We want a toy robot vacuum for children over three, one that really drives about and picks up the paper scraps, fluff and dust they scatter on hard, level floors. When something blocks it, it has to turn away by itself. Children see the real one at home and want their own, and the shops have nothing between a dead plastic shell and a gadget that costs too much. Plan on 100,000 a year. Parts and assembly together should come to 7 dollars or less, so think hard before you add anything.

The body can be up to 240 mm across and 60 mm high, and 270 mm over anything that sticks out, because of the carton. Keep it under 450 g. It should move at 0.15 m/s or more, hold at least 0.05 litre of dirt, and be emptied by a child without tools. Electrically it follows our other toys: 3.7 V, 1.85 W average draw, an hour's play on a charge and full again within 5 hours from our standard 5 V lead with the 2.5 x 0.7 mm barrel plug. One press must stop everything, and it must not run while it's plugged in. Children will hold moving bits still and drop it from 0.85 m; neither should break it. It has to pass EN 71 and EN IEC 62115, with the battery and wiring out of a child's reach.

We're an ordinary toy factory: our own presses, toolroom, printing and assembly lines, with the usual suppliers nearby for metal parts (turned, pressed, cast, headed, wire), rubber, foam and textiles, circuit boards, motors, cells and hardware. Tell me what you'd build and where you're unsure.

The designer's answer:

**What the floor and the child ask of it**

I size the loads at the 450 g limit, which is 4.4 N. With the driven wheels 68 mm ahead of the centre, two free wheels 55 mm behind it and the mass near the middle, the front carries 4.4 x 55/123 = 2.0 N. That gives 1 N of grip on an ordinary floor (friction 0.5) and 2 N on a very grippy one.

For the 0.85 m drop I assume that the body stops in 4 mm. That is 850/4, about 210 g, so a 17 g cell pulls on its mounting with 35 N.

**Turning away without sensing anything**

The obvious layout has two driven wheels, each with a motor, plus bump contacts and a controller. It steers well, but the second motor, contacts and controller all count against 7 dollars. A fixed axle that reverses on a cam needs fewer electrics, but it also turns away in open floor, where nothing blocks it.

I choose one motor and a small carrier that swivels freely under the front. A vertical shaft passes through the carrier's middle and drives the axle by a pair of bevel gears. While the body can move, the tyres' grip holds the carrier's course. When the body is blocked, the shaft's torque swings the carrier until the wheels find a free way.

The wheels sit 30 mm apart, so swinging them scrubs the tyres at a radius of 15 mm: 1 N x 15 mm = 15 mN m, or 30 on the grippy floor.

**Torque from one small motor**

A standard 130 motor runs at about 7,200 rpm on 3.7 V. A 24:1 worm and a 2:1 spur stage bring that to 150 rpm, and 26 mm tyres make it π x 0.026 x 2.5 = 0.20 m/s. A train of spur gears alone would take three stages of about 3.6:1. The worm saves a stage and lets the motor lie flat, at the price of an efficiency near 45 %.

Running, the motor gives 0.7 x 48 x 0.45 = 15 mN m at the axle, and stalled about 60. The worst swing needs 30, plus up to 6 for the brushes, so there is torque to spare. The current is another matter; see the check.

The carrier's journal is 6 mm across and 9.6 mm long, in a greased sleeve of the base with 0.15 mm of play. The tyres' corners sweep less than 23 mm from the swivel axis, inside a well of 25 mm radius.

**Sweeping wider than the inlet**

The inlet is about 50 mm wide. Two side brushes bring in what lies beyond it. Their tips reach 44.5 mm from axes 64.5 mm off the centreline, so they start 20 mm from it, inside the inlet's track, and end at 109 mm.

A brush motor would be a third motor, so the gearbox drives them. Gears all the way would pass a held brush's load back to the teeth. Instead, two meshed gears on the gearbox turn opposite ways and each pulls a thin rubber belt, which slips at about 3 mN m. The brushes turn at 150 rpm and pull off by hand for cleaning.

**Lifting scraps inside 60 mm of height**

Putting the bin on top of the fan gives the shortest air path. But fan, cover and seal reach 36 mm. Under the 60 mm limit, less the lid and the bin's own floor and cover, that leaves about 20 mm inside for chimney and filter. So the bin is a deep trough in front of the fan, 37 mm high inside, with a shallow tail over it, and everything stays within 60 mm.

Air rises through a chimney, passes an upright felt filter and enters a 48 mm impeller on a flat motor. I estimate 1.2 litres a second, still to be tested. The chimney's narrow end is 49.8 x 5.6 mm, so the air moves at about 4 m/s, which should lift paper, fluff and dust but not grit. The filter has 27 cm² open, so air crosses it at 0.44 m/s; at 100 Pa per m/s the clean felt takes about 44 Pa.

The space before the filter is 93.6 x 31.6 x 36.9 mm less the chimney's 19 cm³, about 0.09 litre. A silicone flap closes the chimney when the fan stops. Dirt above the chimney's top would bury the flap, and a chimney 13.8 mm high inside the bin would leave only 0.03 litre below it. So it rises 23.5 mm, for 21.6 cm² x 2.35 cm = 0.051 litre, and the body grows with it. A soft scraper behind the inlet ends 1 mm above the floor, because its drag would disturb the carrier.

**Emptying it, and keeping fingers out**

The lid has two tongues in front and two snap hooks at the rear. A child lifts it at a notch, with an estimated 7 N, takes out the bin and snaps off its cover. The bin's bay belongs to the shell and reaches down to the base, so no finger gets from the open toy to the cell or a wire. A grille covers the fan, and the exhaust slots are 3.8 mm wide.

**Power, stop and charging**

The motors draw 0.28 and 0.22 A, together 0.5 A or 1.85 W. A 500 mAh cell would last 500/500 = 1 hour, only when new and with no reserve. So I take a 600 mAh one of the same size, 14500, for 600/500 = 1.2 hours. It lies on a foam pad under a screwed strap.

One latching button switches both motors through a transistor. The charging socket has a break contact, and a plug in it holds the motors off whatever the button's state. The charger gives 147 mA. Each motor has its own 0.35 A resettable fuse against a child's grip.

Leads run over the base, the fan's through three forks, clear of the belts, and none crosses the swivel. Cell, socket and motors use different plug families, so only the two motors' plugs can be swapped.

**Making 100,000 a year**

At 40 s a shot, one cavity of a large part takes about 1,100 hours a year, so moulding suits nearly everything. Housings are ABS with walls near 1.5 mm. Meshing gears pair acetal with nylon. Wheels, bin, impeller and brush hubs are PP.

Moulding asks for draft and, where possible, a straight pull: the shell's tongue sockets open through windows, and the gearbox splits on the motor's axis. The three stepped shafts are headed from wire, each with a collar that sets one gear's place, and then knurled. Filter, seal and cell pad are die-cut. Motors, cell, belts, pins, screws and connectors are bought.

**Putting it together**

The gearbox is closed as a unit and screwed on three posts of the base. Carrier, bevel gear, axle and cap follow from below; the shaft stands 0.2 mm proud on top, where an anvil backs the press. Then come idlers, scraper, brush drive, fan, board and cell, and then the plugs. Six screws from below hold the shell, and they are also the way in for repair. Bin, lid and brushes go on at the end.

**Check against the brief**

- Size: 210 mm body against 240, and at most 77 + 45 + 105 = 227 mm, aslant over the sweeping bristles, against 270: met. The tall bin makes it 59.7 mm high, which leaves 0.3 for the spread of mouldings and tyres: their tolerances have to be added up before the moulds are cut, and the height measured.
- Mass: I budget 355 g, and the mouldings may bring it to about 395. To be weighed.
- Speed: 0.20 m/s at 3.7 V. To be tested near the cell's 3.0 V cut-off, where the motor falls to about 5,400 rpm and the toy to 0.15 m/s, with no margin; if it is slower, the gearing must change.
- Dirt: there is 0.09 litre of room before the filter, and 0.05 of it lies below the flap, at the price of some more plastic and nearly all the height allowed. Whether it takes 0.05 and still picks up is to be tested; grit stays on the floor, and a loaded filter will cut the flow.
- Emptying: no tools needed, met. The pull on the lid and on the bin's cover is to be tested with children.
- Supply: 3.7 V, met. The average draw is missed: the motors' nominal currents alone come to the full 1.85 W, and turning adds to it. The fan motor must be wound for less current; how much less, and what suction that costs, has to be worked out by test. The model below still has the 0.22 A motor.
- One hour: 600/500 = 1.2 hours with a new cell, and still an hour at 0.6 A. To be tested.
- Charging: 600/147 = 4.1 hours, plus the tapering end. To be tested against 5.
- Stop, and no running on the lead: button and plug each turn off the transistor that feeds both motors. But the model's board has no circuit yet, so neither is shown; it has to be drawn, then tested.
- Turning away: enough torque, but the worst swing draws about 0.6 A through a 0.35 A fuse, which must trip slower than the carrier turns. To be tested.
- Held parts, drops, reach to the battery and wiring, EN 71 and EN IEC 62115: to be tested. First the gear teeth have to be worked out at the stalled 60 mN m. In a drop on the top edge the lid's 20 g pull with about 41 N, over half of it on hooks that yield at about 7, so it will spring open, and the hooks must be shaped to survive that.
- Cost: not costed, so the 7 dollars stay open until parts, moulding and assembly are priced, before any tooling. One motor for driving, steering and brushes, no sensors or software, and mostly straight-pull moulds serve it.

Two hazards remain open. It can't see a stair and will drive off one, so it is for level floors only; I need your answer whether a warning is enough. And the bearings are greased plastic without seals: the carrier tilts by about 1 degree, and hair can get in. The journal needs a hair guard, which isn't in the model yet.

design.py (build123d, millimetres) builds the pieces and their assembly, and ends with product, the parts list, where each made piece names the folder of its shop programs. Its other words: bodies: what moves as one, the first standing still; joins: how the copies of a body hold; joints: a tree, each at 0 in the pose drawn; after: joints that move first; holds_by: the pair that keeps a setting, or hand, or load; stops: copies that meet at the end of a range; couples: gears, screws, belts and cables; rolls: how it runs on the floor; cables: drawn only; order: each copy with the way it comes from, and how far; show: about six seconds of the product at work; comes_out: pulls right out; along: threaded on before the wire is fixed; in_place: wound, tied or threaded where it sits; limbs: a latch, tab or flap that bends as part of its piece; yearly: how many are made in a year; spec: the ratings, loads, sizes and flows of such a product; turn: leaves its place by turning; drives: what moves each axis. Part 1 of 2:

FILE: design.py
"""A toy robot vacuum cleaner with a bump-and-go drive. The front is toward -y, the robot's left toward +x."""
from math import acos, atan, atan2, cos, degrees, hypot, pi, radians, sin, tan

from build123d import *


# ---- Body
WALL, THIN, DRAFT = 1.5, 1.4, 1
BODY_R, BOTTOM, SEAM, TOP = 105, 6, 10, 59.7
FLOOR, CEILING = BOTTOM + WALL, TOP - WALL
WALL_DRAFT, RIM_Z, RIM_R, DECK_R, GROOVE_Z = 3, 58.7, 97, 94, 56.2
SEAM_EDGE, SPIGOT_Z, SPIGOT_R = 0.4, 12.5, 101.6
SLOT_X, SLOT_W, SLOT_DEPTH, SLOT_SLANT, SLOT_DRAFT = 103, 6.2, 2.5, 28, 0.6  # the splits of the false bumper
RIM_NOTCH_W, RIM_NOTCH_Z, DECK_NOTCH_W, DECK_NOTCH_Y = 44, 57, 34, 82
PORT_ANGLE, PORT_Z, PORT_D = -52.5, 11.3, 4  # the charging port
# ---- Lid and button
LID_W, LID_FRONT, LID_R, LID_CORNERS, LID_GAP = 129, -18, 88, (12, 14), 0.4
PANEL_W, PANEL_DEPTH, PANEL_LINE = 58, 5, 0.6
TONGUE_X, TONGUE_W, TONGUE_L, TONGUE_Z, LID_TILT, LID_DRAW = 32, 12, 3.5, (56.7, 58.05), 12, 115
HOOK_X, HOOK_Y, HOOK_W, HOOK_T, HOOK_Z, BARB, HOOK_BEND, SOCKET_L = 33, 70, 6, 1.1, 47.7, 0.9, 4.2, 10
BARB_Z, HOOK_TIP = HOOK_Z + 0.2 - BARB, HOOK_Z - 2.8
BUTTON_Y, BUTTON_L, BUTTON_W, BUTTON_TOP, BUTTON_TRAVEL = -39.5, 23, 11.2, 59.2, 2
DISH_L, DISH_W, DISH_DEPTH, BUTTON_SEAT = 29, 17, 1, 54.3
PINHOLE_D, PINHOLE_Y = 1.2, 3.6
# ---- Thread-forming screws: diameter, length, head diameter, head height
SCREW, CASE_SCREW, WASHER_SCREW = (2.3, 7, 4.4, 1.9), (2.6, 8, 4.9, 2.2), (2, 6, 6.5, 1.6)
PILOT_D, PILOT_DEPTH, CLEAR_D, POST_D = 1.8, 6.2, 2.6, 4.8
CASE_R, CASE_ANGLES, TOWER_Z = 88, (-67, 9, 60, 120, 171, 247), 45.7
# ---- Swivel drive
SHAFT_D, PRESS_D, RUN_D = 2, 1.95, 2.2  # every shaft is knurled 0.15 up where a hub is pressed on it
COLLAR_D, COLLAR_T, GEAR_SEAT_D, BORE_FLOOR = 3.2, 0.6, 2.4, 1  # each hub is pressed up to a collar, or to the floor of its bore
SWIVEL_Y, WELL_R, WELL_Z = -68, 25, 27.2
NECK_D, NECK_TOP, NECK_PLAY, SLEEVE_D, SLEEVE_TOP = 6, 32.3, 0.15, 9, 33  # the carrier's greased journal and the base's sleeve round it
WHEEL_D, WHEEL_W, TRACK, WHEEL_RIM_D, TREADS = 26, 8, 30, 20, 24
AXLE_Z, WELL_TOP = WHEEL_D / 2, WELL_Z + WALL
CARRIER_R, CARRIER_W, CARRIER_TOP, CAP_SCREW_Y, CAP_BULGE_R = 16, 21, 22.7, 12.2, 9.6
BEVEL_TEETH, BEVEL_FRONT, BEVEL_BACK, BEVEL_HUB = 14, 3.6, 6.3, 8  # measured from the cone's apex
# ---- Gearbox, x and y from the swivel axis: worm 1 : 24, spur stage 1 : 2, belts 1 : 2 off the worm wheel
MODULE, BACKLASH, WHEEL_TEETH, OUTPUT_TEETH, BELT_MODULE, BELT_TEETH = 0.5, 0.1, 24, 48, 0.7, 18
WORM_D, WORM_L, WORM_GAP = 5, 10, 3
GEARBOX_BOTTOM, SPLIT_Z, GEARBOX_TOP, BOSS_D, BOSS_TOP = WELL_TOP + 0.5, 34, 39, 5, 41.6
HUB_D, WEB, END_PLAY, WHEEL_HUB_Z, OUTPUT_HUB_Z = 5, 1.6, 0.2, (31.8, 36.2), (33.2, 37.3)
GATE_RELIEF = 0.4  # in the cover, over the gate's scar on the output gear's hub
WHEEL_X = MODULE * (WHEEL_TEETH + OUTPUT_TEETH) / 2
IDLE_ANGLE, IDLE_REACH = 145, BELT_MODULE * BELT_TEETH - 0.08  # set close, as the belts pull this pair apart by its play
IDLE_GEAR = (WHEEL_X + IDLE_REACH * cos(radians(IDLE_ANGLE)), IDLE_REACH * sin(radians(IDLE_ANGLE)))
MOTOR_X, MOTOR_Y = 27.5, (MODULE * WHEEL_TEETH + WORM_D) / 2  # the motor's chamber stands clear of the belt gear's tips
MOTOR_D, MOTOR_H, MOTOR_L, MOTOR_NOSE_D, MOTOR_TAIL_D, MOTOR_SHAFT_L, MOTOR_TAB = 20.1, 15.1, 25, 6.15, 9.9, 9.4, 7.5  # the standard FA-130 can
MOTOR_PLAY, SEAT_PLAY = 0.25, 0.15  # a side round the can; across its nose and tail
EAR_D, EAR_SEAT, EAR_TOP, GEAR_POST_D = 7.6, 34.8, 36.2, 4
CLOSING_SCREWS = [(-18, 0), (47, MOTOR_Y - 14.8), (47, MOTOR_Y + 14.8)]
MOUNTING_SCREWS = [(3, -18), (3, 18), (36, MOTOR_Y + 14.8)]
# ---- Side brushes
BRUSH_X, BRUSH_Y, BRUSH_POSES = 64.5, -42.5, (-7.5, 203)
TUFTS, TUFT_L, TUFT_D, TUFT_DIP, TUFT_ROOT, TUFT_Z = 5, 39, 2.4, 9, 6, 5.7
BRUSH_HUB_R, BRUSH_HUB_Z, RECESS_R, RECESS_Z, BRUSH_TOWER_Z = 12, (2.5, 11), 19, 12.3, 41
SPINDLE_D, SHANK_D, WAIST_D, SPINDLE_FLAT = 5.3, 4.8, 3.8, 0.4
SPINDLE_FOOT, PRONG_W, PRONG_SLIT, PRONG_BARB, PRONG_CATCH = 3.7, 3, 2.9, 0.4, 5.2  # the split foot on which a brush snaps
BELT, BELT_Z, SMALL_PULLEY_R, LARGE_PULLEY_R, PULLEY_TOP = 1.2, 44.4, 3.6, 7.8, 46.2
PULLEY_LOW, BELT_GEAR_TOP = BELT_Z - 1.8, PULLEY_TOP + 1.4
# ---- Rear idlers
IDLER_X, IDLER_Y, IDLER_D, IDLER_W, IDLER_PIN_L, IDLER_TREADS = 58, 55, 20, 7, 22, 20
PIN_SEAT_END, PIN_LATCH_ROOT, PIN_LATCH_END = 7.2, 20, 22.5  # along the pin from its middle
PIN_LATCH_T, PIN_LATCH_H, PIN_BARB = 1.2, 7.5, 1.2  # the latch's thickness, height and catch
PIN_LATCH_Z = IDLER_D / 2 - SHAFT_D / 2 - END_PLAY  # the barb has room to spring in under the seated pin
# ---- Air path: inlet, flap, bin, filter, fan, exhaust
INLET_Y, INLET_L, INLET_W, NOZZLE_Z, CHIMNEY_Z = -4.5, 50, 6, 3, 41.7
SCRAPER_Y, SCRAPER_L, SCRAPER_GAP, STRIP_Y, STRIP_Z, STRIP_PITCH = 3.7, 58, 1, 10.5, 13.2, 24
BIN_W, BIN_FRONT, BIN_STEP, BIN_BACK, BIN_CORNER, TAIL_W, TAIL_CORNER = 96, -16, 24.5, 79, 4, 46, 14  # a deep trough, and a shallow tail over the fan
BIN_WALL, BIN_BOTTOM, BIN_SHELF, BIN_TOP, BIN_EDGE, OUTLET_D = 1.2, 17, 36, 55.1, 1.5, 28
BAY_WALL, BAY_PLAY, BAY_FOOT, BAY_SHELF, FLARE, SCOOP_R = 1.2, 0.5, FLOOR + 0.3, BIN_SHELF - 0.3, 1.2, 17  # the shell's bay for the bin
LATCH_W, LATCH_Z, LATCH_BARB, LIP_INSET = 8, (51.5, 53.5), 0.7, BIN_WALL + 0.1  # the bin cover's barbs and their windows
LATCHES = ((BIN_FRONT, -1, (-18, 18)), (BIN_BACK, 1, (0,)))  # a wall, the way it faces, and its barbs
FLAP_Y, FLAP_ROOT, FLAP_HINGE, FLAP_T, FLAP_LIFT, STUD_XS, STUD_D = -12, 3.6, 2, 0.6, 50, (-20, 0, 20), 2
FILTER_Y, FILTER_SIZE, FILTER_T, FILTER_CORNER, FRAME_T, FRAME_RIM, FRAME_WINDOWS = 16.8, (92.6, 36.9), 1, 1.5, 2, 2.2, 4
FRAME_BACK, GROOVE_X = FILTER_Y + FILTER_T + FRAME_T, FILTER_SIZE[0] / 2 - FRAME_RIM
EYE_D, SEAL_D, SEAL_T = 24, (30, 38), 5
FAN_Y, FAN_MOTOR_D, FAN_MOTOR_H, FAN_TOP = 58, 24.4, 12.3, 30.8
MOTOR_HOOK_W, MOTOR_BARB, MOTOR_CATCH = 5, 0.7, FLOOR + FAN_MOTOR_H + 0.1
IMPELLER_D, IMPELLER_Z, BLADES, FAN_SHAFT_TOP = 48, (22, 30), 14, 28.5
SPIRAL = ((-1.5, 28), (3, 32.5))  # centre and radius of its two arcs
DUCT_END, VENTS, VENT_PITCH, VENT_SIZE = 34, 5, 6, (3.8, 16)
FAN_SCREWS = [(21.9, -23.4), (21.9, 20.4), (-25, -22), (-16, DUCT_END + 2.9)]  # from the fan's axis
FAN_LEAD_Y, FAN_FORK_X = 3, -22
# ---- Electrics
CELL_X, CELL_Y, CELL_Z, CELL_D, CELL_L, STRAP_SPAN, STRAP_L, STRAP_W = -66, 10, 16.1, 14.4, 52, 23, 30, 8  # size 14500
PAD_SIZE = (8, 26, 2)
BOARD_Y, BOARD_Z, BOARD_SIZE, BOARD_CORNER, BOARD_HOLE_D = -33.5, 32, (56, 25, 1.6), 2, 2.7
BOARD_TOP = BOARD_Z + BOARD_SIZE[2]
BOARD_SCREWS, BOARD_RESTS = [(-15, -40), (15, -40)], [(-13, -23), (13, -23)]
PH, XH, ZH = (2, 5.9, 4.5, 6, 8), (2.5, 7.4, 5.75, 7, 9.8), (1.5, 6, 3.5, 4.5, 5.6)  # JST headers: pitch, length, width, height, height with the plug
HEADER_XS, HEADER_Y, HEADER_KINDS = (-19.5, -6.5, 6.5, 19.5), -25.5, (PH, XH, PH, ZH)  # fan, cell, drive, charge: only the two motors' plugs are alike
SWITCH_W, SWITCH_H, PLUNGER_TIP, PLUNGER_TOP = 5.8, 5.2, (3, 2, 2), 10
JACK_R, JACK_SIZE, JACK_LUG_PITCH = 101.1, (9, 6, 5.6), 1.3  # for a 2.5 x 0.7 barrel plug
WIRE_D, GUIDES, GUIDE_Z = 1, [(-54.5, -1), (-54.5, 21)], 22

UP = (Align.CENTER, Align.CENTER, Align.MIN)
CUT = Mode.SUBTRACT


# ---- Features that many pieces share
def lean(height, angle=DRAFT):
    return abs(height) * tan(radians(angle))


def polar(r, angle):
    return r * cos(radians(angle)), r * sin(radians(angle))


def section(points, plane=Plane.XY):
    """A polygon; a third number rounds that corner."""
    with BuildSketch(plane) as sketch:
        Polygon(*[p[:2] for p in points], align=None)
        for p in points:
            if len(p) > 2:
                fillet(sketch.vertices().sort_by_distance((p[0], p[1], 0))[0], p[2])
    return sketch.sketch


def turned(points, at=(0, 0), mode=Mode.ADD):
    """Revolves a section of (radius, z) about the upright axis through at."""
    revolve(section(points, Plane.XZ).moved(Location(at)), Axis((*at, 0), (0, 0, 1)), mode=mode)


def cone(d, wide, narrow, at=(0, 0), mode=Mode.ADD, draft=DRAFT):
    """A round boss or room, d across at the height wide, drafted toward the height narrow."""
    turned([(0, wide), (d / 2, wide), (d / 2 - lean(wide - narrow, draft), narrow), (0, narrow)], at, mode)


def drafted(sketch, wide, narrow, mode=Mode.ADD, draft=DRAFT):
    """Extrudes a plan from the height wide to the height narrow, where its draft has made it smaller."""
    way = (0, 0, 1 if narrow > wide else -1)
    solid = extrude(sketch.moved(Location((0, 0, wide))), abs(narrow - wide), dir=way, mode=Mode.PRIVATE).solid()
    sides = solid.faces().filter_by(lambda face: abs(face.normal_at().Z) < 0.5)
    add(solid.draft(sides, Plane((0, 0, wide), z_dir=way), draft), mode=mode)


def plan(length, width, corner=0, at=(0, 0), angle=0):
    with BuildSketch() as sketch, Locations(at):
        RectangleRounded(length, width, corner, angle) if corner else Rectangle(length, width, angle)
    return sketch.sketch


def oval(length, width, at=(0, 0)):
    with BuildSketch() as sketch, Locations(at):
        SlotOverall(length, width)
    return sketch.sketch


def bore(d, low, high, at=(0, 0), edge=0.3):
    """A through hole with a lead-in at each end."""
    r = d / 2
    turned([(0, low), (r + edge, low), (r, low + edge), (r, high - edge), (r + edge, high), (0, high)], at, CUT)


def blind_bore(d, mouth, floor, edge=0.3):
    """A hub's bore, whose floor stops the shaft."""
    lead = edge if floor > mouth else -edge
    turned([(0, mouth), (d / 2 + edge, mouth), (d / 2, mouth + lead), (d / 2, floor), (0, floor)], mode=CUT)


def pilot(at, mouth, end, d=PILOT_D):
    """A blind hole for a thread-forming screw."""
    lead = 0.3 if end > mouth else -0.3
    turned([(0, mouth), (d / 2 + 0.25, mouth), (d / 2, mouth + lead), (d / 2, end), (0, end)], at, CUT)


def post(at, foot, top):
    """A screw post; a tall one is cored from the underside."""
    cone(POST_D + 2 * lean(top - foot, 0.6), foot, top, at, draft=0.6)
    pilot(at, top, top - PILOT_DEPTH)
    if top - foot > PILOT_DEPTH + 2:
        cone(2.9, BOTTOM, top - PILOT_DEPTH - 1.2, at, CUT, 0.6)


def holes(d, places, low, high):
    with Locations([(*p, low) for p in places]):
        Cylinder(d / 2, high - low, align=UP, mode=CUT)


def d_shape(d):
    with BuildSketch() as sketch:
        Circle(d / 2)
        with Locations((d - SPINDLE_FLAT, 0)):
            Rectangle(d, d, mode=CUT)
    return sketch.sketch


def toothed(flank, teeth, plane=Plane.XY):
    """A gear's outline from (radius, half angle) of a flank at root, foot, pitch circle and tip; one tooth lies on +x."""
    rise, fall, after = ([polar(r, turn + way * a) for r, a in flank] for turn, way in ((0, -1), (0, 1), (360 / teeth, -1)))
    with BuildLine() as tooth:
        Line(rise[0], rise[1])
        ThreePointArc(*rise[1:])
        Line(rise[3], fall[3])
        ThreePointArc(*fall[:0:-1])
        Polyline(fall[1], fall[0], after[0])
    with BuildSketch(plane) as sketch:
        make_face([edge.rotate(Axis.Z, 360 * k / teeth) for k in range(teeth) for edge in tooth.edges()])
    return sketch.sketch


def involute_flank(teeth, module):
    pitch = module * teeth / 2
    base, root = pitch * cos(radians(20)), pitch - 1.25 * module
    roll = lambda r: tan(acos(base / r)) - acos(base / r)
    half = lambda r: degrees((pi * module - BACKLASH) / 4 / pitch + roll(pitch) - roll(r))
    foot = max(base, pitch - 0.85 * module)
    return [(root, half(foot) + degrees(0.1 * module / root)), *((r, half(r)) for r in (foot, pitch, pitch + module))]


def spur(teeth, low, high, module=MODULE):
    extrude(toothed(involute_flank(teeth, module), teeth, Plane.XY.offset(low)), high - low, dir=(0, 0, 1))


# ---- Upper shell, lid and button
def wall_r(z):
    return BODY_R - (z - SEAM) * tan(radians(WALL_DRAFT))


def lid_plan(grow=0):
    with BuildSketch() as sketch:
        Circle(LID_R + grow)
        with Locations((0, LID_FRONT - grow)):
            Rectangle(LID_W + 2 * grow, 2 * LID_R, align=(Align.CENTER, Align.MIN), mode=Mode.INTERSECT)
        for end, radius in zip((0, -1), LID_CORNERS):
            fillet(sketch.vertices().filter_by(lambda v: abs(v.X) > LID_W / 2 - 1).group_by(Axis.Y)[end], radius + grow)
    return sketch.sketch


def trough_plan(grow=0):
    return plan(BIN_W + 2 * grow, BIN_STEP - BIN_FRONT + 2 * grow, BIN_CORNER + grow, (0, (BIN_FRONT + BIN_STEP) / 2))


def tail_plan(grow=0):
    return plan(TAIL_W + 2 * grow, BIN_BACK + 2 * grow, TAIL_CORNER + grow, (0, BIN_BACK / 2))


def bin_plan(grow=0):
    with BuildSketch() as sketch:
        add([trough_plan(grow), tail_plan(grow)])
    return sketch.sketch


def slot_plan(side, width):
    return plan(26, width, at=(side * SLOT_X, 0), angle=side * SLOT_SLANT)


def side_slots(grow=0):
    """The two slanted splits, across the rim and down the wall."""
    with BuildPart() as slots:
        for side in (1, -1):
            drafted(slot_plan(side, SLOT_W + 2 * grow), TOP + 1, SEAM - 2, draft=SLOT_DRAFT)
        inset, floor = SLOT_DEPTH + grow, GROOVE_Z - grow
        turned([(0, 0), (wall_r(0) - inset, 0), (wall_r(floor) - inset, floor), (DECK_R + 1, floor), (DECK_R + 1, TOP + 2), (0, TOP + 2)], mode=CUT)
    return slots.part


def rim_notch(grow=0):
    half, z = RIM_NOTCH_W / 2 + grow, RIM_NOTCH_Z - grow
    with BuildPart() as notch:
        extrude(section([(3 - half, z), (half - 3, z), (half + 1, z + 3), (-half - 1, z + 3)], Plane.XZ), BODY_R + 2, dir=(0, 1, 0))
        Cylinder(DECK_R + 1, 3 * TOP, mode=CUT)
    return notch.part


def port_notch():
    """The charging port's arch in the shell's lower edge."""
    with BuildPart() as notch:
        with BuildSketch(Plane(origin=(*polar(SPIGOT_R, PORT_ANGLE), PORT_Z), x_dir=(*polar(1, PORT_ANGLE + 90), 0), z_dir=(*polar(1, PORT_ANGLE), 0))):
            Circle(PORT_D / 2)
            Rectangle(PORT_D, PORT_Z - SEAM, align=(Align.CENTER, Align.MAX))
            with Locations((0, SEAM - PORT_Z)):
                Rectangle(PORT_D, PORT_D, align=(Align.CENTER, Align.MAX), mode=CUT)
        extrude(amount=5)
    return notch.part


def bin_bay(grow, top, deep, shallow, mode, draft=0.6):
    """The bay's outline: the trough down to deep; the tail, with a finger scoop on each side, down to shallow."""
    drafted(trough_plan(BAY_PLAY + grow), top, deep, mode, draft)
    drafted(tail_plan(BAY_PLAY + grow), top, shallow, mode, draft)
    for side in (1, -1):
        cone(2 * (SCOOP_R + grow), top, shallow, (side * TAIL_W / 2, BIN_STEP + 12), mode, draft)


def hook_socket(side, grow=0):
    """Longer than its hook, which swings in it as the lid tilts."""
    return plan(2.9 + 2 * grow, SOCKET_L + 2 * grow, 0.3 + grow, (side * (HOOK_X - 1.1), HOOK_Y))


def tongue_window(side):
    return plan(TONGUE_W + 2, 6, at=(side * TONGUE_X, LID_FRONT)).moved(Location((0, 0, TONGUE_Z[0] - 0.5)))


def make_shell():
    under = GROOVE_Z - WALL
    with BuildPart() as room:
        turned([(0, SEAM - 1), (wall_r(SEAM - 1) - WALL, SEAM - 1), (wall_r(RIM_Z - WALL) - WALL, RIM_Z - WALL), (RIM_R + WALL + 0.1, RIM_Z - WALL + 0.2),
                (RIM_R + WALL - 0.1, under), (DECK_R - WALL + 0.1, under), (DECK_R - WALL - 0.1, CEILING), (0, CEILING)])
        add([side_slots(WALL), rim_notch(WALL)], mode=CUT)
        drafted(lid_plan(LID_GAP + WALL), TOP, CEILING - WALL, CUT, 2)
        drafted(plan(DECK_NOTCH_W + 2 * WALL, 14, at=(0, DECK_NOTCH_Y - WALL + 7)), TOP, under, CUT, 2)
        drafted(oval(DISH_L, DISH_W, (0, BUTTON_Y)), TOP, CEILING - WALL, CUT, 3)
        drafted(oval(BUTTON_L + 3.6, BUTTON_W + 3.6, (0, BUTTON_Y)), CEILING - WALL, BUTTON_SEAT, CUT)
        for angle in CASE_ANGLES:
            cone(5.5, CEILING, TOWER_Z, polar(CASE_R, angle), CUT, 0.6)
        for side in (1, -1):
            drafted(hook_socket(side, 1.35), CEILING - 1, HOOK_Z, CUT)
        # a pin keeps the charging socket down in its pocket
        cone(3.2, under + 0.5, PORT_Z + JACK_SIZE[2] / 2 + 0.2, polar((DECK_R + RIM_R) / 2, PORT_ANGLE), CUT, 0.6)
    with BuildPart() as shell:
        turned([(0, SEAM), (BODY_R, SEAM), (wall_r(RIM_Z), RIM_Z, 0.6), (RIM_R, RIM_Z + 0.4, 0.4), (RIM_R - 0.15, GROOVE_Z),
                (DECK_R, GROOVE_Z), (DECK_R - 0.2, TOP, 0.5), (0, TOP)])
        add([room.part, side_slots(), rim_notch(), port_notch()], mode=CUT)
        # the lid's seat, with a finger notch at the rear
        drafted(lid_plan(LID_GAP + 0.05), TOP + 1, CEILING, CUT, 2)
        with BuildPart(mode=CUT):
            drafted(plan(DECK_NOTCH_W, 16, at=(0, DECK_NOTCH_Y + 8)), TOP + 1, GROOVE_Z, draft=2)
            Cylinder(DECK_R + 1, 3 * TOP, mode=Mode.INTERSECT)
        # the bin's bay reaches down to the base and has a floor over the fan, so that no finger or dirt gets to the electrics
        bin_bay(BAY_WALL, CEILING - 1, BAY_FOOT, BAY_SHELF - BAY_WALL, Mode.ADD)
        bin_bay(0, CEILING - FLARE, BAY_FOOT, BAY_SHELF, CUT)
        bin_bay(FLARE, CEILING, CEILING - FLARE, CEILING - FLARE, CUT, 45)
        cone(SEAL_D[1] + 2, BAY_SHELF, BAY_SHELF - BAY_WALL, (0, FAN_Y), CUT, 3)
        # flared sockets for the lid's hooks, and windows for its tongues
        for side in (1, -1):
            drafted(hook_socket(side), CEILING - FLARE, HOOK_Z, CUT, 0.6)
            drafted(hook_socket(side, FLARE), CEILING, CEILING - FLARE, CUT, 45)
            extrude(tongue_window(side), CEILING - TONGUE_Z[0] + 0.5, mode=CUT)
        # the button's dish and guide
        loft([oval(DISH_L - inset, DISH_W - inset, (0, BUTTON_Y)).moved(Location((0, 0, z))) for inset, z in ((0, TOP), (3, TOP - DISH_DEPTH))], ruled=True, mode=CUT)
        drafted(oval(BUTTON_L + 0.6, BUTTON_W + 0.6, (0, BUTTON_Y)), BUTTON_SEAT + 0.8, TOP, CUT, 0.6)
        drafted(oval(BUTTON_L + 2.2, BUTTON_W + 2.2, (0, BUTTON_Y)), BUTTON_SEAT, BUTTON_SEAT + 0.8, CUT, 45)
        for angle in CASE_ANGLES:
            at = polar(CASE_R, angle)
            end = CEILING - (1.2 if abs(at[0]) < LID_W / 2 and at[1] > 0 else -0.2)
            turned([(0, TOWER_Z), (1.3, TOWER_Z), (1.07, TOWER_Z + 0.3), (0.95, end), (0, end)], at, CUT)
    return shell.part


def make_lid():
    """Two tongues reach under the deck in front. Lifted at the rear notch with about 7 N, it leaves its two hooks (0.65 of catch on 45 degree ramps),
    tilts about its front edge and is drawn off rearward. Two ribs press the bin on its seal with 2 N."""
    with BuildPart() as lid:
        drafted(lid_plan(), CEILING, TOP, draft=2)
        chamfer(lid.faces().sort_by(Axis.Z)[-1].edges(), 0.2)
        half, back = PANEL_W / 2, LID_FRONT + PANEL_DEPTH
        with BuildSketch(Plane.XY.offset(TOP)):
            add(section([(-half - 1, LID_FRONT - 1), (half + 1, LID_FRONT - 1), (half - PANEL_DEPTH, back, 2), (PANEL_DEPTH - half, back, 2)]))
            inner, front = half - 2.5 * PANEL_LINE, LID_FRONT + PANEL_LINE
            add(section([(-inner, front), (inner, front), (half - PANEL_DEPTH - 0.3, back - PANEL_LINE, 1.4), (PANEL_DEPTH + 0.3 - half, back - PANEL_LINE, 1.4)]), mode=CUT)
        extrude(amount=-0.5, mode=CUT)
        # tongues, pointed hooks and ribs
        (low, high), tip, half = TONGUE_Z, LID_FRONT - TONGUE_L, HOOK_W / 2
        for side in (1, -1):
            with BuildPart():
                outline = [(tip, low), (LID_FRONT + 1, low), (LID_FRONT + 1.1, CEILING), (LID_FRONT, CEILING), (LID_FRONT, high), (tip + 1.2, high), (tip, high - 0.6)]
                extrude(section(outline, Plane.YZ.offset(side * TONGUE_X)), TONGUE_W, both=True)
                drafted(plan(TONGUE_W, 12, 2, (side * TONGUE_X, tip + 6)), CEILING, low, Mode.INTERSECT)
            with BuildPart():
                outline = [(0.1, CEILING), (0, BARB_Z + BARB), (BARB, BARB_Z), (BARB - 0.01, BARB_Z - 0.3), (-0.2, HOOK_TIP), (0.2 - HOOK_T, HOOK_TIP), (-HOOK_T, BARB_Z), (-HOOK_T - 0.1, CEILING)]
                extrude(section([(side * (HOOK_X + x), z) for x, z in outline], Plane.XZ.offset(-HOOK_Y)), HOOK_W, both=True)
                flank = [(half, CEILING), (half - 0.2, BARB_Z - 0.3), (half - 1.8, HOOK_TIP)]
                extrude(section([(HOOK_Y + way * y, z) for way in (1, -1) for y, z in flank[::way]], Plane.YZ.offset(side * HOOK_X)), 3, both=True, mode=Mode.INTERSECT)
            drafted(plan(1, 76, at=(side * (TAIL_W / 2 - 3), (BIN_FRONT + BIN_BACK) / 2 - 3)), CEILING, BIN_TOP + BIN_WALL)
    return lid.part


def make_button():
    seat = BOARD_TOP + PLUNGER_TOP
    with BuildPart() as button:
        drafted(oval(BUTTON_L, BUTTON_W), BUTTON_SEAT, BUTTON_TOP)
        fillet(button.faces().sort_by(Axis.Z)[-1].edges(), 0.3)
        drafted(oval(BUTTON_L + 3, BUTTON_W + 3), BUTTON_SEAT - 1.1, BUTTON_SEAT)
        drafted(oval(BUTTON_L - 2.2, BUTTON_W - 2.2), BUTTON_SEAT - 1.1, BUTTON_TOP - 1.2, CUT)
        holes(PINHOLE_D, [(0, PINHOLE_Y)], BUTTON_SEAT, TOP)
        # the stem is pressed on the plunger's oblong tip, up to a step, which clocks the cap and keeps it level
        length, width, height = PLUNGER_TIP
        drafted(plan(length + 2.4, width + 2.4, 1), BUTTON_TOP - 1.2, seat - height + 0.1, draft=0.6)
        extrude(plan(length - 0.06, width - 0.06).moved(Location((0, 0, seat))), -height, mode=CUT)
        drafted(plan(length + 0.54, width + 0.54), seat - height + 0.1, seat - height + 0.4, CUT, 45)
        drafted(plan(length - 1.2, width - 0.06), seat, BUTTON_TOP - 1.2, CUT, 0.6)
    return button.part


# ---- Base
def spiral_plan(grow=0):
    """The fan's spiral and exhaust duct, about the fan's axis."""
    (y1, r1), (y2, r2) = SPIRAL
    r1, r2 = r1 + grow, r2 + grow
    tongue = (grow, y1 + (r1 ** 2 - grow ** 2) ** 0.5)
    with BuildSketch() as sketch:
        with BuildLine():
            ThreePointArc((0, y1 - r1), (r1, y1), tongue)
            Polyline(tongue, (grow, DUCT_END + grow), (-r2, DUCT_END + grow), (-r2, y2))
            RadiusArc((-r2, y2), (0, y2 - r2), -r2)
        make_face()
    return sketch.sketch


def port_seat():
    """The charging socket's nose lies in this hollow of the lip."""
    with BuildPart() as seat:
        with BuildSketch(Plane(origin=(*polar(JACK_R, PORT_ANGLE), PORT_Z), x_dir=(*polar(1, PORT_ANGLE + 90), 0), z_dir=(*polar(1, PORT_ANGLE), 0))):
            Circle(PORT_D / 2)
            Rectangle(PORT_D, PORT_D, align=(Align.CENTER, Align.MIN))
        extrude(amount=5)
    return seat.part


def idler_pocket(at, grow, low, mode):
    r, z = IDLER_D / 2 + 1.2 + grow, IDLER_D / 2
    with BuildPart() as pocket:
        with BuildSketch(Plane.YZ.offset(at[0])):
            add(section([(at[1] - r - 0.3, low), (at[1] + r + 0.3, low), (at[1] + r, z + r, r - 0.5), (at[1] - r, z + r, r - 0.5)]))
        extrude(amount=IDLER_W + 2, both=True)
        drafted(plan(IDLER_W + 3 + 2 * grow, 2 * IDLER_D, at=at), low, z + r + 1, Mode.INTERSECT)
    add(pocket.part, mode=mode)


def along_pin(at, way, corners):
    """A plan from (distance along an idler's pin, distance behind it)."""
    return section([(at[0] + way * u, at[1] + v) for u, v in corners][::way])


def pin_room(at):
    """The open slot that bears an idler's pin, and at each end the window in which its latch springs."""
    z, r, end = IDLER_D / 2, SHAFT_D / 2 + 0.05, IDLER_PIN_L / 2 + 0.3
    back = r + PIN_LATCH_T + PIN_BARB + 0.6
    with BuildPart() as room:
        with BuildSketch(Plane.YZ.offset(at[0])), Locations((at[1], z - 0.05)):
            Circle(r)
            Polygon((-r, 0), (-r - 0.25, BOTTOM - z + 0.05), (r + 0.25, BOTTOM - z + 0.05), (r, 0), align=None)
        extrude(amount=PIN_SEAT_END + 0.1, both=True)
        with Locations((*at, z)):
            Box(IDLER_W + 2, IDLER_D, IDLER_D, mode=CUT)
        for way in (1, -1):
            corners = [(PIN_SEAT_END, -r - 0.35), (end, -r - 0.35), (end, 0), (PIN_LATCH_ROOT, 0), (PIN_LATCH_ROOT, back), (PIN_SEAT_END, back)]
            drafted(along_pin(at, way, corners), BOTTOM, PIN_LATCH_Z)
    return room.part


def pin_seat(at):
    """An idler's pin is pushed up past two latches. Each is a tall free arm that gives sideways; its barb then lies flat under the pin, past the pin's centre, so that a pull can't cam it open."""
    face, tip, end = SHAFT_D / 2 + 0.15, PIN_SEAT_END + 1, IDLER_PIN_L / 2 + 0.3
    back, nose = face + PIN_LATCH_T, SHAFT_D / 2 - PIN_BARB
    span = lambda way, u0, u1, v0, v1: along_pin(at, way, [(u0, v0), (u1, v0), (u1, v1), (u0, v1)])
    for way in (1, -1):
        drafted(span(way, IDLER_W / 2 + 2, PIN_SEAT_END, -2.5, 2.5), FLOOR, IDLER_D / 2 + 2.4)
        drafted(span(way, IDLER_W / 2 + 2, PIN_LATCH_END, -2.7, back + PIN_BARB + 1.8), FLOOR, PIN_LATCH_Z)
        drafted(span(way, end, end + 1.3, -2.5, -0.1), PIN_LATCH_Z, IDLER_D / 2 + 1.5)
    add(pin_room(at), mode=CUT)
    for way in (1, -1):
        drafted(span(way, tip, PIN_LATCH_END - 0.2, face, back), PIN_LATCH_Z, BOTTOM)
        drafted(span(way, tip, PIN_LATCH_END - 0.2, face, back), PIN_LATCH_Z, BOTTOM + PIN_LATCH_H)
        barb = [(face + 0.2, PIN_LATCH_Z), (nose, PIN_LATCH_Z), (nose + 0.02, PIN_LATCH_Z - 0.4), (face + 0.2, BOTTOM)]
        extrude(section([(at[1] + v, z) for v, z in barb], Plane.YZ.offset(at[0] + way * (tip + 1.1))), 1, both=True)


def motor_hook_windows():
    """The openings in the floor under the barbs of the fan motor's two hooks."""
    with BuildPart() as windows:
        for side in (1, -1):
            drafted(plan(MOTOR_HOOK_W + 0.4, 2.6, at=(0, FAN_Y + side * (FAN_MOTOR_D / 2 - 1.05))), BOTTOM, MOTOR_CATCH, draft=0.6)
    return windows.part


def make_base():
    spigot = wall_r(SPIGOT_Z) - WALL - 0.5
    with BuildPart() as base:
        turned([(0, BOTTOM), (BODY_R - 0.1, BOTTOM, 0.4), (BODY_R, SEAM - SEAM_EDGE), (BODY_R - SEAM_EDGE, SEAM), (spigot + 0.1, SEAM), (spigot, SPIGOT_Z - 0.3),
                (spigot - 0.3, SPIGOT_Z), (SPIGOT_R, SPIGOT_Z), (SPIGOT_R - 0.15, FLOOR, 0.6), (0, FLOOR)])
        # the bumper's splits run on through the lip
        with BuildPart():
            for side in (1, -1):
                drafted(slot_plan(side, SLOT_W + 2), FLOOR - 0.5, SEAM)
            turned([(SPIGOT_R - 1.2, BOTTOM), (SPIGOT_R + 1.4, BOTTOM), (SPIGOT_R + 1.4, SEAM), (SPIGOT_R - 1.1, SEAM)], mode=Mode.INTERSECT)
        with BuildPart(mode=CUT):
            for side in (1, -1):
                drafted(slot_plan(side, SLOT_W - 0.9), BOTTOM, SEAM)
            cone(2 * (BODY_R - SLOT_DEPTH), SEAM, BOTTOM, mode=CUT)
        for side in (1, -1):
            drafted(slot_plan(side, SLOT_W + 2 * WALL), SPIGOT_Z, SEAM, CUT)
        # the drive well; its sleeve bears the carrier's journal and weight, and pilots the gearbox, which stands on three posts
        swivel, sleeve, seat = (0, SWIVEL_Y), SLEEVE_D / 2, (NECK_D + NECK_PLAY) / 2
        turned([(0, FLOOR), (WELL_R + WALL, FLOOR), (WELL_R + WALL - 0.4, 21.6), (21.2, WELL_TOP), (sleeve, WELL_TOP), (sleeve - 0.04, SLEEVE_TOP - 0.4), (sleeve - 0.44, SLEEVE_TOP), (0, SLEEVE_TOP)], swivel)
        turned([(0, BOTTOM), (WELL_R, BOTTOM), (WELL_R - 0.4, 21), (20.4, WELL_Z), (sleeve + 0.4, WELL_Z), (sleeve + 0.3, CARRIER_TOP), (seat + 0.3, CARRIER_TOP), (seat, CARRIER_TOP + 0.3),
                (seat - lean(SLEEVE_TOP - CARRIER_TOP, 0.55), SLEEVE_TOP), (0, SLEEVE_TOP)], swivel, CUT)
        for x, y in MOUNTING_SCREWS:
            post((x, SWIVEL_Y + y), WELL_TOP if hypot(x, y) < WELL_R else FLOOR, EAR_SEAT)
        for side in (1, -1):
            # brush recess and spindle tower
            brush, journal = (side * BRUSH_X, BRUSH_Y), SPINDLE_D / 2 + 0.15
            turned([(0, FLOOR), (RECESS_R + WALL, FLOOR), (RECESS_R + WALL - 0.2, RECESS_Z + WALL, 1.5), (journal + WALL, RECESS_Z + WALL, 0.6), (journal + 1, BRUSH_TOWER_Z), (0, BRUSH_TOWER_Z)], brush)
            turned([(0, BOTTOM), (RECESS_R, BOTTOM), (RECESS_R - 0.2, RECESS_Z), (journal + 0.3, RECESS_Z), (journal, RECESS_Z + 0.3), (journal, RECESS_Z + 3), (journal - 0.22, BRUSH_TOWER_Z - 3.3),
                    (SHANK_D / 2 + 0.15, BRUSH_TOWER_Z - 3), (SHANK_D / 2 + 0.15, BRUSH_TOWER_Z), (0, BRUSH_TOWER_Z)], brush, CUT)
            # idler pocket
            idler = (side * IDLER_X, IDLER_Y)
            idler_pocket(idler, WALL, FLOOR, Mode.ADD)
            idler_pocket(idler, 0, BOTTOM, CUT)
            pin_seat(idler)
        # towers of the case screws
        for angle in CASE_ANGLES:
            cone(9.4, FLOOR, TOWER_Z, polar(CASE_R, angle), draft=0.6)
            cone(6.6, BOTTOM, TOWER_Z - WALL, polar(CASE_R, angle), CUT, 0.6)
        holes(CASE_SCREW[0] + 0.3, [polar(CASE_R, angle) for angle in CASE_ANGLES], BOTTOM, TOWER_Z)
        # the flared collar round the bin's nozzle, the scraper's slot and its posts
        drafted(plan(INLET_L + 7, INLET_W + 7, 5, (0, INLET_Y)), FLOOR, BIN_BOTTOM, draft=0.6)
        drafted(plan(INLET_L + 3.7, INLET_W + 3.7, 3.3, (0, INLET_Y)), BIN_BOTTOM - 1, BOTTOM, CUT, 0.6)
        drafted(plan(INLET_L + 5.7, INLET_W + 5.7, 4.3, (0, INLET_Y)), BIN_BOTTOM, BIN_BOTTOM - 1, CUT, 45)
        drafted(plan(SCRAPER_L + 0.6, 1.6, at=(0, SCRAPER_Y)), FLOOR, BOTTOM, CUT)
        for k in (-1, 0, 1):
            post((k * STRIP_PITCH, STRIP_Y), FLOOR, STRIP_Z)
        # the fan's spiral, motor socket and exhaust slots
        fan, socket = Location((0, FAN_Y)), FAN_MOTOR_D / 2 - 0.04
        with BuildPart():
            drafted(spiral_plan(WALL + 0.15).moved(fan), FLOOR, FAN_TOP, draft=0.6)
            drafted(spiral_plan().moved(fan), FAN_TOP, FLOOR, CUT, 0.6)
            drafted(plan(6, 3.4, at=(-SPIRAL[1][1], FAN_Y + FAN_LEAD_Y)), FAN_TOP, FAN_TOP - 2.2, CUT)
        with BuildPart():
            turned([(socket, FLOOR), (socket + WALL, FLOOR), (socket + WALL - 0.15, FLOOR + 9), (socket + 0.3, FLOOR + 9), (socket, FLOOR + 7.5)], (0, FAN_Y))
            drafted(plan(6, 6, at=(-socket, FAN_Y)), FLOOR + 9, FLOOR + 1, CUT)
            drafted(plan(MOTOR_HOOK_W + 3, 2 * FAN_MOTOR_D, at=(0, FAN_Y)), FLOOR + 9, FLOOR, CUT)
        for side in (1, -1):
            with BuildPart():
                outline = [(-MOTOR_BARB, FLOOR), (1.55, FLOOR), (1.3, MOTOR_CATCH + 1.4), (0.1, MOTOR_CATCH + 1.4), (-MOTOR_BARB, MOTOR_CATCH + 0.3)]
                extrude(section([(FAN_Y + side * (FAN_MOTOR_D / 2 + y), z) for y, z in outline], Plane.YZ), MOTOR_HOOK_W, both=True)
                drafted(plan(MOTOR_HOOK_W, 6, at=(0, FAN_Y + side * socket)), FLOOR, FAN_TOP, Mode.INTERSECT, 0.6)
        add(motor_hook_windows(), mode=CUT)
        for x, y in FAN_SCREWS:
            post((x, FAN_Y + y), FLOOR, FAN_TOP)
        duct, vents = SPIRAL[1][1], FAN_Y + DUCT_END - 2 - VENT_SIZE[1] / 2
        drafted(plan(duct + 1, VENT_SIZE[1] + 4, at=(-duct / 2, vents + 0.5)), FLOOR, FLOOR + 1.2)  # bars deep enough for a finger's push
        for k in range(VENTS):
            drafted(plan(*VENT_SIZE, 1, ((k - VENTS // 2) * VENT_PITCH - duct / 2, vents)), FLOOR + 1.2, BOTTOM, CUT)
        # posts and rests of the board
        for at in BOARD_SCREWS:
            post(at, FLOOR, BOARD_Z)
        for at in BOARD_RESTS:
            cone(3, FLOOR, BOARD_Z, at, draft=0.6)
        # the cell's cradle
        with BuildPart():
            for way in (1, -1):
                drafted(plan(CELL_D + 3.6, 1.2, at=(CELL_X, CELL_Y + way * CELL_L / 3)), FLOOR, CELL_Z - 2)
            with Locations((CELL_X, CELL_Y, CELL_Z)):
                Cylinder(CELL_D / 2 + 0.1, CELL_L, rotation=(90, 0, 0), mode=CUT)
        for way in (1, -1):
            drafted(plan(8, 1.2, at=(CELL_X, CELL_Y + way * (CELL_L / 2 + 1.2))), FLOOR, CELL_Z - 3)
            post((CELL_X + way * STRAP_SPAN / 2, CELL_Y), FLOOR, CELL_Z)
        # the charging socket's pocket
        length, width, height = JACK_SIZE
        middle, bed = polar(JACK_R - length / 2, PORT_ANGLE), PORT_Z - height / 2
        drafted(plan(length + 3, width + 2.8, at=middle, angle=PORT_ANGLE), FLOOR, bed + 3)
        extrude(plan(length, width - 0.08, at=middle, angle=PORT_ANGLE).moved(Location((0, 0, bed))), height, mode=CUT)
        drafted(plan(4, 4, at=polar(JACK_R - length, PORT_ANGLE), angle=PORT_ANGLE), bed + 3, bed + 1, CUT)
        add(port_seat(), mode=CUT)
        # forks that guide the fan's leads; the last keeps them under the impeller
        for at, angle, z in (*((at, 0, GUIDE_Z) for at in GUIDES), ((FAN_FORK_X, FAN_Y), 90, FLOOR + 3.5)):
            drafted(plan(6, 1.4, at=at, angle=angle), FLOOR, z + 3, draft=0.6)
            drafted(plan(2.8, 2, at=at, angle=angle), z + 3, z - 1, CUT)
    return base.part


# ---- Gearbox
# Shafts and spindles turn at 150 to 300 rpm in greased ABS bosses; the worst place, 4.2 long under the belt gear, bears 0.35 MPa at 0.03 m/s.
def motor_seats():
    """Where the motor's nose, tail and terminals pass the end walls."""
    with BuildPart() as seats:
        with BuildSketch(Plane.YZ.offset(MOTOR_X - 2)), Locations((MOTOR_Y, SPLIT_Z)):
            Circle((MOTOR_NOSE_D + SEAT_PLAY) / 2)
        extrude(amount=3)
        with BuildSketch(Plane.YZ.offset(MOTOR_X + MOTOR_L - 1)), Locations((MOTOR_Y, SPLIT_Z)):
            Circle((MOTOR_TAIL_D + SEAT_PLAY) / 2)
            Rectangle(2 * MOTOR_TAB + 3, 2.4)
        extrude(amount=4)
    return seats.part


def gearbox_chambers(outside, way, mode):
    """The chambers of the gears and the motor, from the split down (way -1) or up (way 1): their outside, or the room in them."""
    grow = 0 if mode == CUT else THIN
    gears, motor = outside - way * (THIN - grow), SPLIT_Z + way * (MOTOR_H / 2 + MOTOR_PLAY + grow)
    cone(MODULE * OUTPUT_TEETH + 3 + 2 * grow, SPLIT_Z, gears, mode=mode)
    cone(MODULE * WHEEL_TEETH + 2.2 + 2 * grow, SPLIT_Z, gears, (WHEEL_X, 0), mode)
    drafted(plan(18 + 2 * grow, 11 + 2 * grow, 0.5 + grow, (MOTOR_X - THIN - 9.2, MOTOR_Y - 1.5)), SPLIT_Z, gears, mode)
    drafted(plan(MOTOR_L + 2 * (MOTOR_PLAY + grow), MOTOR_D + 2 * (MOTOR_PLAY + grow), 0.5 + grow, (MOTOR_X + MOTOR_L / 2, MOTOR_Y)), SPLIT_Z, motor, mode)


def hollow_gearbox(outside, way):
    """Two crush ribs in each half grip the motor's flats."""
    gearbox_chambers(outside, way, CUT)
    add(motor_seats(), mode=CUT)
    flat = SPLIT_Z + way * MOTOR_H / 2
    for x in (MOTOR_X + 5, MOTOR_X + MOTOR_L - 5):
        drafted(plan(1.2, 10, at=(x, MOTOR_Y)), flat + way * MOTOR_PLAY, flat - way * 0.04, draft=45)


def toward_wall(at):
    """The angle from a screw to the chamber beside it."""
    x, y = at
    return degrees(atan2(-y, -x) if x < MOTOR_X else atan2(MOTOR_Y - y, 0))

def make_gearbox_case():
    """It hangs under the cover, 0.5 clear of the well, and its collar slips over the base's sleeve."""
    floor, boss_top, collar_top = GEARBOX_BOTTOM + THIN, WHEEL_HUB_Z[0] - END_PLAY, SLEEVE_TOP - 0.6
    with BuildPart() as case:
        gearbox_chambers(GEARBOX_BOTTOM, -1, Mode.ADD)
        for x, y in CLOSING_SCREWS:
            turned([(0, GEARBOX_BOTTOM), (POST_D / 2 - 0.1, GEARBOX_BOTTOM), (POST_D / 2, SPLIT_Z), (POST_D / 2 - 0.05, EAR_SEAT), (0, EAR_SEAT)], (x, y))
            dx, dy = polar(2.8, toward_wall((x, y)))
            drafted(plan(3, 2.4, at=(x + dx, y + dy), angle=toward_wall((x, y))), SPLIT_Z, GEARBOX_BOTTOM)
            bore(PILOT_D, GEARBOX_BOTTOM, EAR_SEAT, (x, y), 0.25)
        hollow_gearbox(GEARBOX_BOTTOM, -1)
        cone(SLEEVE_D + 2.8, floor, collar_top)
        bore(SLEEVE_D + 0.1, GEARBOX_BOTTOM, collar_top)
        cone(BOSS_D, floor, boss_top, (WHEEL_X, 0))
        bore(RUN_D, GEARBOX_BOTTOM, boss_top, (WHEEL_X, 0), 0.2)
    return case.part


def make_gearbox_cover():
    """Each ear runs into the wall at its full width and height, and is counterbored for its screw."""
    post_top, ceiling, thrust = PULLEY_TOP + 0.2, GEARBOX_TOP - THIN, WHEEL_HUB_Z[1] + COLLAR_T + END_PLAY
    with BuildPart() as cover:
        gearbox_chambers(GEARBOX_TOP, 1, Mode.ADD)
        for at in CLOSING_SCREWS + MOUNTING_SCREWS:
            with BuildSketch(mode=Mode.PRIVATE) as ear, Locations(at):
                SlotCenterPoint(polar(3, toward_wall(at)), (0, 0), EAR_D)
            drafted(ear.sketch, SPLIT_Z, GEARBOX_TOP)
            cone(POST_D + 0.3, SPLIT_Z, EAR_SEAT, at, CUT, 5)
            cone(SCREW[2] + 0.8, GEARBOX_TOP, EAR_TOP, at, CUT)
        hollow_gearbox(GEARBOX_TOP, 1)
        holes(CLEAR_D, CLOSING_SCREWS + MOUNTING_SCREWS, SPLIT_Z, EAR_TOP)
        cone(BOSS_D, ceiling, thrust, (WHEEL_X, 0))
        cone(HUB_D + 0.6, ceiling, ceiling + GATE_RELIEF, mode=CUT)
        for x, low in ((0, ceiling + GATE_RELIEF), (WHEEL_X, thrust)):
            cone(BOSS_D, GEARBOX_TOP, BOSS_TOP, (x, 0))
            bore(RUN_D, low, BOSS_TOP, (x, 0), 0.2)
        cone(GEAR_POST_D + 0.14, GEARBOX_TOP, post_top, IDLE_GEAR, draft=0.55)
        pilot(IDLE_GEAR, post_top, GEARBOX_TOP, 1.6)
    return cover.part


def make_worm():
    """One right-hand start, along z from the motor's end."""
    lead, tip, root = pi * MODULE, WORM_D / 2 + MODULE, WORM_D / 2 - 1.25 * MODULE
    half = lambda r: lead / 4 + BACKLASH / 2 + (r - WORM_D / 2) * tan(radians(20))
    mesh = MOTOR_X - WORM_GAP - WHEEL_X
    groove = section([(root, -half(root)), (tip + 0.1, -half(tip + 0.1)), (tip + 0.1, half(tip + 0.1)), (root, half(root))], Plane.XZ)
    turn = Solid.sweep(groove.face(), Wire([Edge.make_helix(lead, lead, WORM_D / 2)]), is_frenet=True)
    with BuildPart() as worm:
        Cylinder(tip, WORM_L, rotation=(0, 0, 100), align=UP)
        for k in range(-5, 3):
            add(turn.moved(Location((0, 0, mesh + k * lead))), mode=CUT)
        blind_bore(PRESS_D, 0, MOTOR_SHAFT_L - WORM_GAP, 0.2)
        cone(PRESS_D, WORM_L, MOTOR_SHAFT_L - WORM_GAP + BORE_FLOOR, mode=CUT)
    return worm.part


def wheel_on_hub(teeth, width, hub):
    """A spur gear on the split plane, dished on both sides to a web."""
    rim = MODULE * teeth / 2 - 1.9
    spur(teeth, SPLIT_Z - width / 2, SPLIT_Z + width / 2)
    for way, end in zip((-1, 1), hub):
        web = SPLIT_Z + way * WEB / 2
        cone(2 * rim, SPLIT_Z + way * width / 2, web, mode=CUT, draft=3)
        if abs(end - web) > 0.1:
            cone(HUB_D, web, end)
    bore(PRESS_D, *hub)


def make_worm_wheel():
    with BuildPart() as gear:
        wheel_on_hub(WHEEL_TEETH, 4, WHEEL_HUB_Z)
    return gear.part


def make_output_gear():
    """Its web rests on the base's sleeve when the robot is lifted, and so carries the wheels."""
    with BuildPart() as gear:
        wheel_on_hub(OUTPUT_TEETH, 3, OUTPUT_HUB_Z)
    return gear.part


def belt_groove(r, flange):
    """A pulley's rim from bottom to top: flange, flat groove for the square belt, flange."""
    return [(flange, BELT_Z - 0.85), (r, BELT_Z - 0.7), (r, BELT_Z + 0.7), (flange, BELT_Z + 0.85), (flange, PULLEY_TOP)]


def gear_with_pulley(low):
    high, flange = PULLEY_LOW, SMALL_PULLEY_R + BELT
    spur(BELT_TEETH, low, high, BELT_MODULE)
    turned([(0, high), (flange, high), *belt_groove(SMALL_PULLEY_R, flange), (0, PULLEY_TOP)])


def make_belt_gear():
    """It hangs over its bearing's boss, so that the belt pulls only 3 above it."""
    low, recess = GEARBOX_TOP + 2 * END_PLAY, BOSS_TOP + 2 * END_PLAY
    with BuildPart() as gear:
        gear_with_pulley(low)
        cone(BOSS_D + 2.4, low, recess, mode=CUT)
        cone(HUB_D, PULLEY_TOP, BELT_GEAR_TOP)
        blind_bore(PRESS_D, recess, BELT_GEAR_TOP - BORE_FLOOR)
    return gear.part


def make_idle_gear():
    low = GEARBOX_TOP + 0.1
    with BuildPart() as gear:
        gear_with_pulley(low)
        cone(GEAR_POST_D + 0.39, low, PULLEY_TOP, mode=CUT, draft=0.55)
    return gear.part


def mitre_gear():
    """Its cone's apex is the origin, its hub points to +z."""
    module, slant, virtual = 2 * BEVEL_BACK / BEVEL_TEETH, BEVEL_BACK * 2 ** 0.5, BEVEL_TEETH * 2 ** 0.5
    flank = [(tan(pi / 4 + atan(r / slant - 1)), a * 2 ** 0.5) for r, a in involute_flank(virtual, module)]
    back, front = (toothed([(z * r, a) for r, a in flank], BEVEL_TEETH, Plane.XY.offset(z)) for z in (BEVEL_BACK, BEVEL_FRONT))
    loft([front.face(), back.face()], ruled=True)
    extrude(back, 0.6, dir=(0, 0, 1))
    cone(HUB_D, BEVEL_BACK + 0.6, BEVEL_HUB)


def make_bevel_gear():
    """On the output shaft's lower end."""
    with BuildPart() as gear:
        mitre_gear()
        cone(4, BEVEL_FRONT, BEVEL_FRONT - BORE_FLOOR)
        blind_bore(PRESS_D, BEVEL_HUB, BEVEL_FRONT)
    return gear.part


def make_axle_gear():
    """Its bore clears the wheel's knurl on the way to its own seat."""
    with BuildPart() as gear:
        mitre_gear()
        bore(GEAR_SEAT_D - SHAFT_D + PRESS_D, BEVEL_FRONT, BEVEL_HUB, edge=0.2)
    return gear.part


def shaft_profile(length, steps=(), edge=0.2):
    """(radius, z) of a chamfered shaft; steps: (diameter, from, to) of its seats and collars, which adjoin."""
    r = SHAFT_D / 2
    raised = [(r, steps[0][1]), *((d / 2, z) for d, *ends in steps for z in ends), (r, steps[-1][2])] if steps else []
    return [(0, 0), (r - edge, 0), (r, edge), *raised, (r, length - edge), (r - edge, length), (0, length)]


def steel_shaft(profile):
    with BuildPart() as shaft:
        turned(profile)
    return shaft.part


# Each shaft: where it starts, its length and its outline. Both upright shafts stand 0.2 proud of the gearbox, where an anvil backs the last press.
OUTPUT_SHAFT_Z, WORM_SHAFT_Z, AXLE_L = AXLE_Z + BEVEL_FRONT, GEARBOX_BOTTOM - 0.2, TRACK + WHEEL_W + 0.6 - 2 * BORE_FLOOR
OUTPUT_SHAFT_L, WORM_SHAFT_L = BOSS_TOP + 0.2 - OUTPUT_SHAFT_Z, BELT_GEAR_TOP - BORE_FLOOR - WORM_SHAFT_Z
OUTPUT_STOP, WORM_STOP, AXLE_STOP = OUTPUT_HUB_Z[0] - OUTPUT_SHAFT_Z, WHEEL_HUB_Z[1] - WORM_SHAFT_Z, AXLE_L / 2 - BEVEL_FRONT
OUTPUT_PROFILE = shaft_profile(OUTPUT_SHAFT_L, [(COLLAR_D, OUTPUT_STOP - COLLAR_T, OUTPUT_STOP)])
WORM_SHAFT_PROFILE = shaft_profile(WORM_SHAFT_L, [(COLLAR_D, WORM_STOP, WORM_STOP + COLLAR_T)])
AXLE_PROFILE = shaft_profile(AXLE_L, [(GEAR_SEAT_D, AXLE_L / 2 - BEVEL_HUB, AXLE_STOP), (COLLAR_D + 0.2, AXLE_STOP, AXLE_STOP + COLLAR_T)])


def make_output_shaft():
    return steel_shaft(OUTPUT_PROFILE)


def make_worm_wheel_shaft():
    return steel_shaft(WORM_SHAFT_PROFILE)


def make_axle():
    return steel_shaft(AXLE_PROFILE)


# ---- Carrier and wheels
def carrier_plan(inset=0):
    with BuildSketch() as sketch:
        Circle(CARRIER_R - inset, mode=Mode.ADD)
        Rectangle(CARRIER_W - 2 * inset, 2 * CARRIER_R + 1, mode=Mode.INTERSECT)
        fillet(sketch.vertices().filter_by(lambda v: abs(v.Y) > 1), 3 - inset)
    return sketch.sketch


def axle_seat():
    with BuildPart() as seat, Locations((0, 0, AXLE_Z)):
        Cylinder(RUN_D / 2, CARRIER_W + 2, rotation=(0, 90, 0))
    return seat.part


CAP_SCREWS = [(0, -CAP_SCREW_Y), (0, CAP_SCREW_Y)]
CAP_PEGS = [(way * (CARRIER_W / 2 - 3), way * ((CARRIER_R - 3) ** 2 - (CARRIER_W / 2 - 3) ** 2) ** 0.5) for way in (1, -1)]  # in two corners of the carrier


def make_carrier():
    roof, neck = CARRIER_TOP - WALL, NECK_D / 2 - lean(NECK_TOP - CARRIER_TOP, 0.55)
    with BuildPart() as carrier:
        drafted(carrier_plan(), AXLE_Z, CARRIER_TOP, draft=0.6)
        drafted(carrier_plan(THIN), AXLE_Z, roof, CUT, 0.6)
        for at in CAP_SCREWS:
            cone(POST_D + 0.2, roof, AXLE_Z, at, draft=0.6)
            drafted(plan(2.4, 2, at=(0, at[1] * 1.15)), roof, AXLE_Z, draft=0.6)
            pilot(at, AXLE_Z, roof - 1)
        turned([(0, CARRIER_TOP), (NECK_D / 2, CARRIER_TOP), (neck, NECK_TOP - 0.3), (neck - 0.3, NECK_TOP), (0, NECK_TOP)])
        bore(RUN_D, roof, NECK_TOP)
        add(axle_seat(), mode=CUT)
    return carrier.part


def make_carrier_cap():
    with BuildPart() as cap:
        drafted(carrier_plan(), AXLE_Z, AXLE_Z - WALL)
        for inset, mode in ((0, Mode.ADD), (THIN, CUT)):
            with BuildPart(mode=mode):
                with Locations((0, 0, AXLE_Z)):
                    Cylinder(CAP_BULGE_R - inset, CARRIER_W + 2, rotation=(0, 90, 0))
                drafted(plan(CARRIER_W - 2 * inset, 2 * CARRIER_R), AXLE_Z, 0, Mode.INTERSECT)
        add(axle_seat(), mode=CUT)
        holes(CLEAR_D, CAP_SCREWS, 0, AXLE_Z)
        for at in CAP_PEGS:
            cone(3, AXLE_Z, AXLE_Z + 1.2, at, draft=8)
    return cap.part


def spoked_disc(rim_r, width, hub_length):
    """Dishes a wheel on both sides to a web, and gives it its hub."""
    for way in (1, -1):
        cone(2 * rim_r, way * width / 2, way * 0.7, mode=CUT, draft=2)
        cone(HUB_D, way * 0.7, way * hub_length / 2)


def treads(r, count, width):
    with BuildSketch() as grooves, PolarLocations(r, count, 180 / count):
        Circle(0.55)
    extrude(grooves.sketch, width, both=True, mode=CUT)


def make_drive_wheel():
    r, half = WHEEL_RIM_D / 2, WHEEL_W / 2
    with BuildPart() as wheel:
        turned([(0, -half), (r - 0.15, -half), (r, 0), (r - 0.15, half), (0, half)])
        spoked_disc(r - WALL, WHEEL_W, WHEEL_W + 0.6)
        blind_bore(PRESS_D, -half - 0.3, (AXLE_L - TRACK) / 2)
    return wheel.part


def make_tyre():
    """Stretched over the wheel's crowned rim."""
    r, inner, half = WHEEL_D / 2, WHEEL_RIM_D / 2 - 0.3, WHEEL_W / 2
    with BuildPart() as tyre:
        turned([(inner - 0.15, -half), (r - 0.5, -half, 1.2), (r, 0), (r - 0.5, half, 1.2), (inner - 0.15, half), (inner, 0)])
        treads(r, TREADS, WHEEL_W)
    return tyre.part


def make_idler():
    r, half = IDLER_D / 2, IDLER_W / 2
    with BuildPart() as idler:
        turned([(0, -half), (r - 0.7, -half, 0.6), (r, 0), (r - 0.7, half, 0.6), (0, half)])
        treads(r + 0.1, IDLER_TREADS, IDLER_W)
        spoked_disc(r - 2.2, IDLER_W, IDLER_W + 2)
        bore(RUN_D, -half - 1, half + 1)
    return idler.part


# ---- Side brushes
def make_spindle():
    """Two barbed prongs with flats drive and hold the brush, which pulls off with about 15 N; a flat drives the pulley, so that no torque reaches its screw."""
    collar, top, low, high, waist = BRUSH_HUB_Z[1], PULLEY_TOP, SPINDLE_D / 2, SHANK_D / 2, WAIST_D / 2
    barb, barb_z = low + PRONG_BARB, PRONG_CATCH - PRONG_BARB
    with BuildPart() as spindle:
        turned([(0, SPINDLE_FOOT), (low - 0.1, SPINDLE_FOOT), (barb, barb_z - 0.2), (barb, barb_z), (low, PRONG_CATCH), (low, collar), (low + 1, collar), (low + 1, RECESS_Z - 0.3),
                (low, RECESS_Z - 0.3), (low, RECESS_Z + 2.8), (waist, RECESS_Z + 4), (waist, BRUSH_TOWER_Z - 4.5), (high, BRUSH_TOWER_Z - 3.5), (high, top - 0.2), (high - 0.2, top), (0, top)])
        with Locations((0, 0, SPINDLE_FOOT)):
            Box(8, PRONG_SLIT, collar - SPINDLE_FOOT, align=UP, mode=CUT)
            with Locations([(way * (PRONG_W / 2 + 1), 0) for way in (1, -1)]):
                Box(2, 8, collar - SPINDLE_FOOT, align=UP, mode=CUT)
        with Locations((0, 0, RECESS_Z + 0.3)):
            Box(8, 1.8, 2.2, align=UP, mode=CUT)  # cores the lower journal
        with Locations((high - SPINDLE_FLAT + 1, 0, BRUSH_TOWER_Z + 0.1)):
            Box(2, 6, top - BRUSH_TOWER_Z, align=UP, mode=CUT)
        pilot((0, 0), top, top - WASHER_SCREW[1] - 0.6, 1.6)
    return spindle.part


def make_brush_pulley():
    low, flange = PULLEY_LOW, LARGE_PULLEY_R + 1.6
    with BuildPart() as pulley:
        turned([(0, low), (flange, low), *belt_groove(LARGE_PULLEY_R, flange), (0, PULLEY_TOP)])
        turned([(3.6, PULLEY_TOP), (3.7, low + THIN), (LARGE_PULLEY_R - 1.4, low + THIN), (LARGE_PULLEY_R - 1.3, PULLEY_TOP)], mode=CUT)
        for angle in (0, 90, 180, 270):
            drafted(plan(3.6, 1.2, at=polar(5, angle), angle=angle), low + THIN, PULLEY_TOP - 0.4)
        cone(7.4, low, BRUSH_TOWER_Z + 0.1)
        extrude(d_shape(SHANK_D + 0.1), TOP, mode=CUT)
    return pulley.part
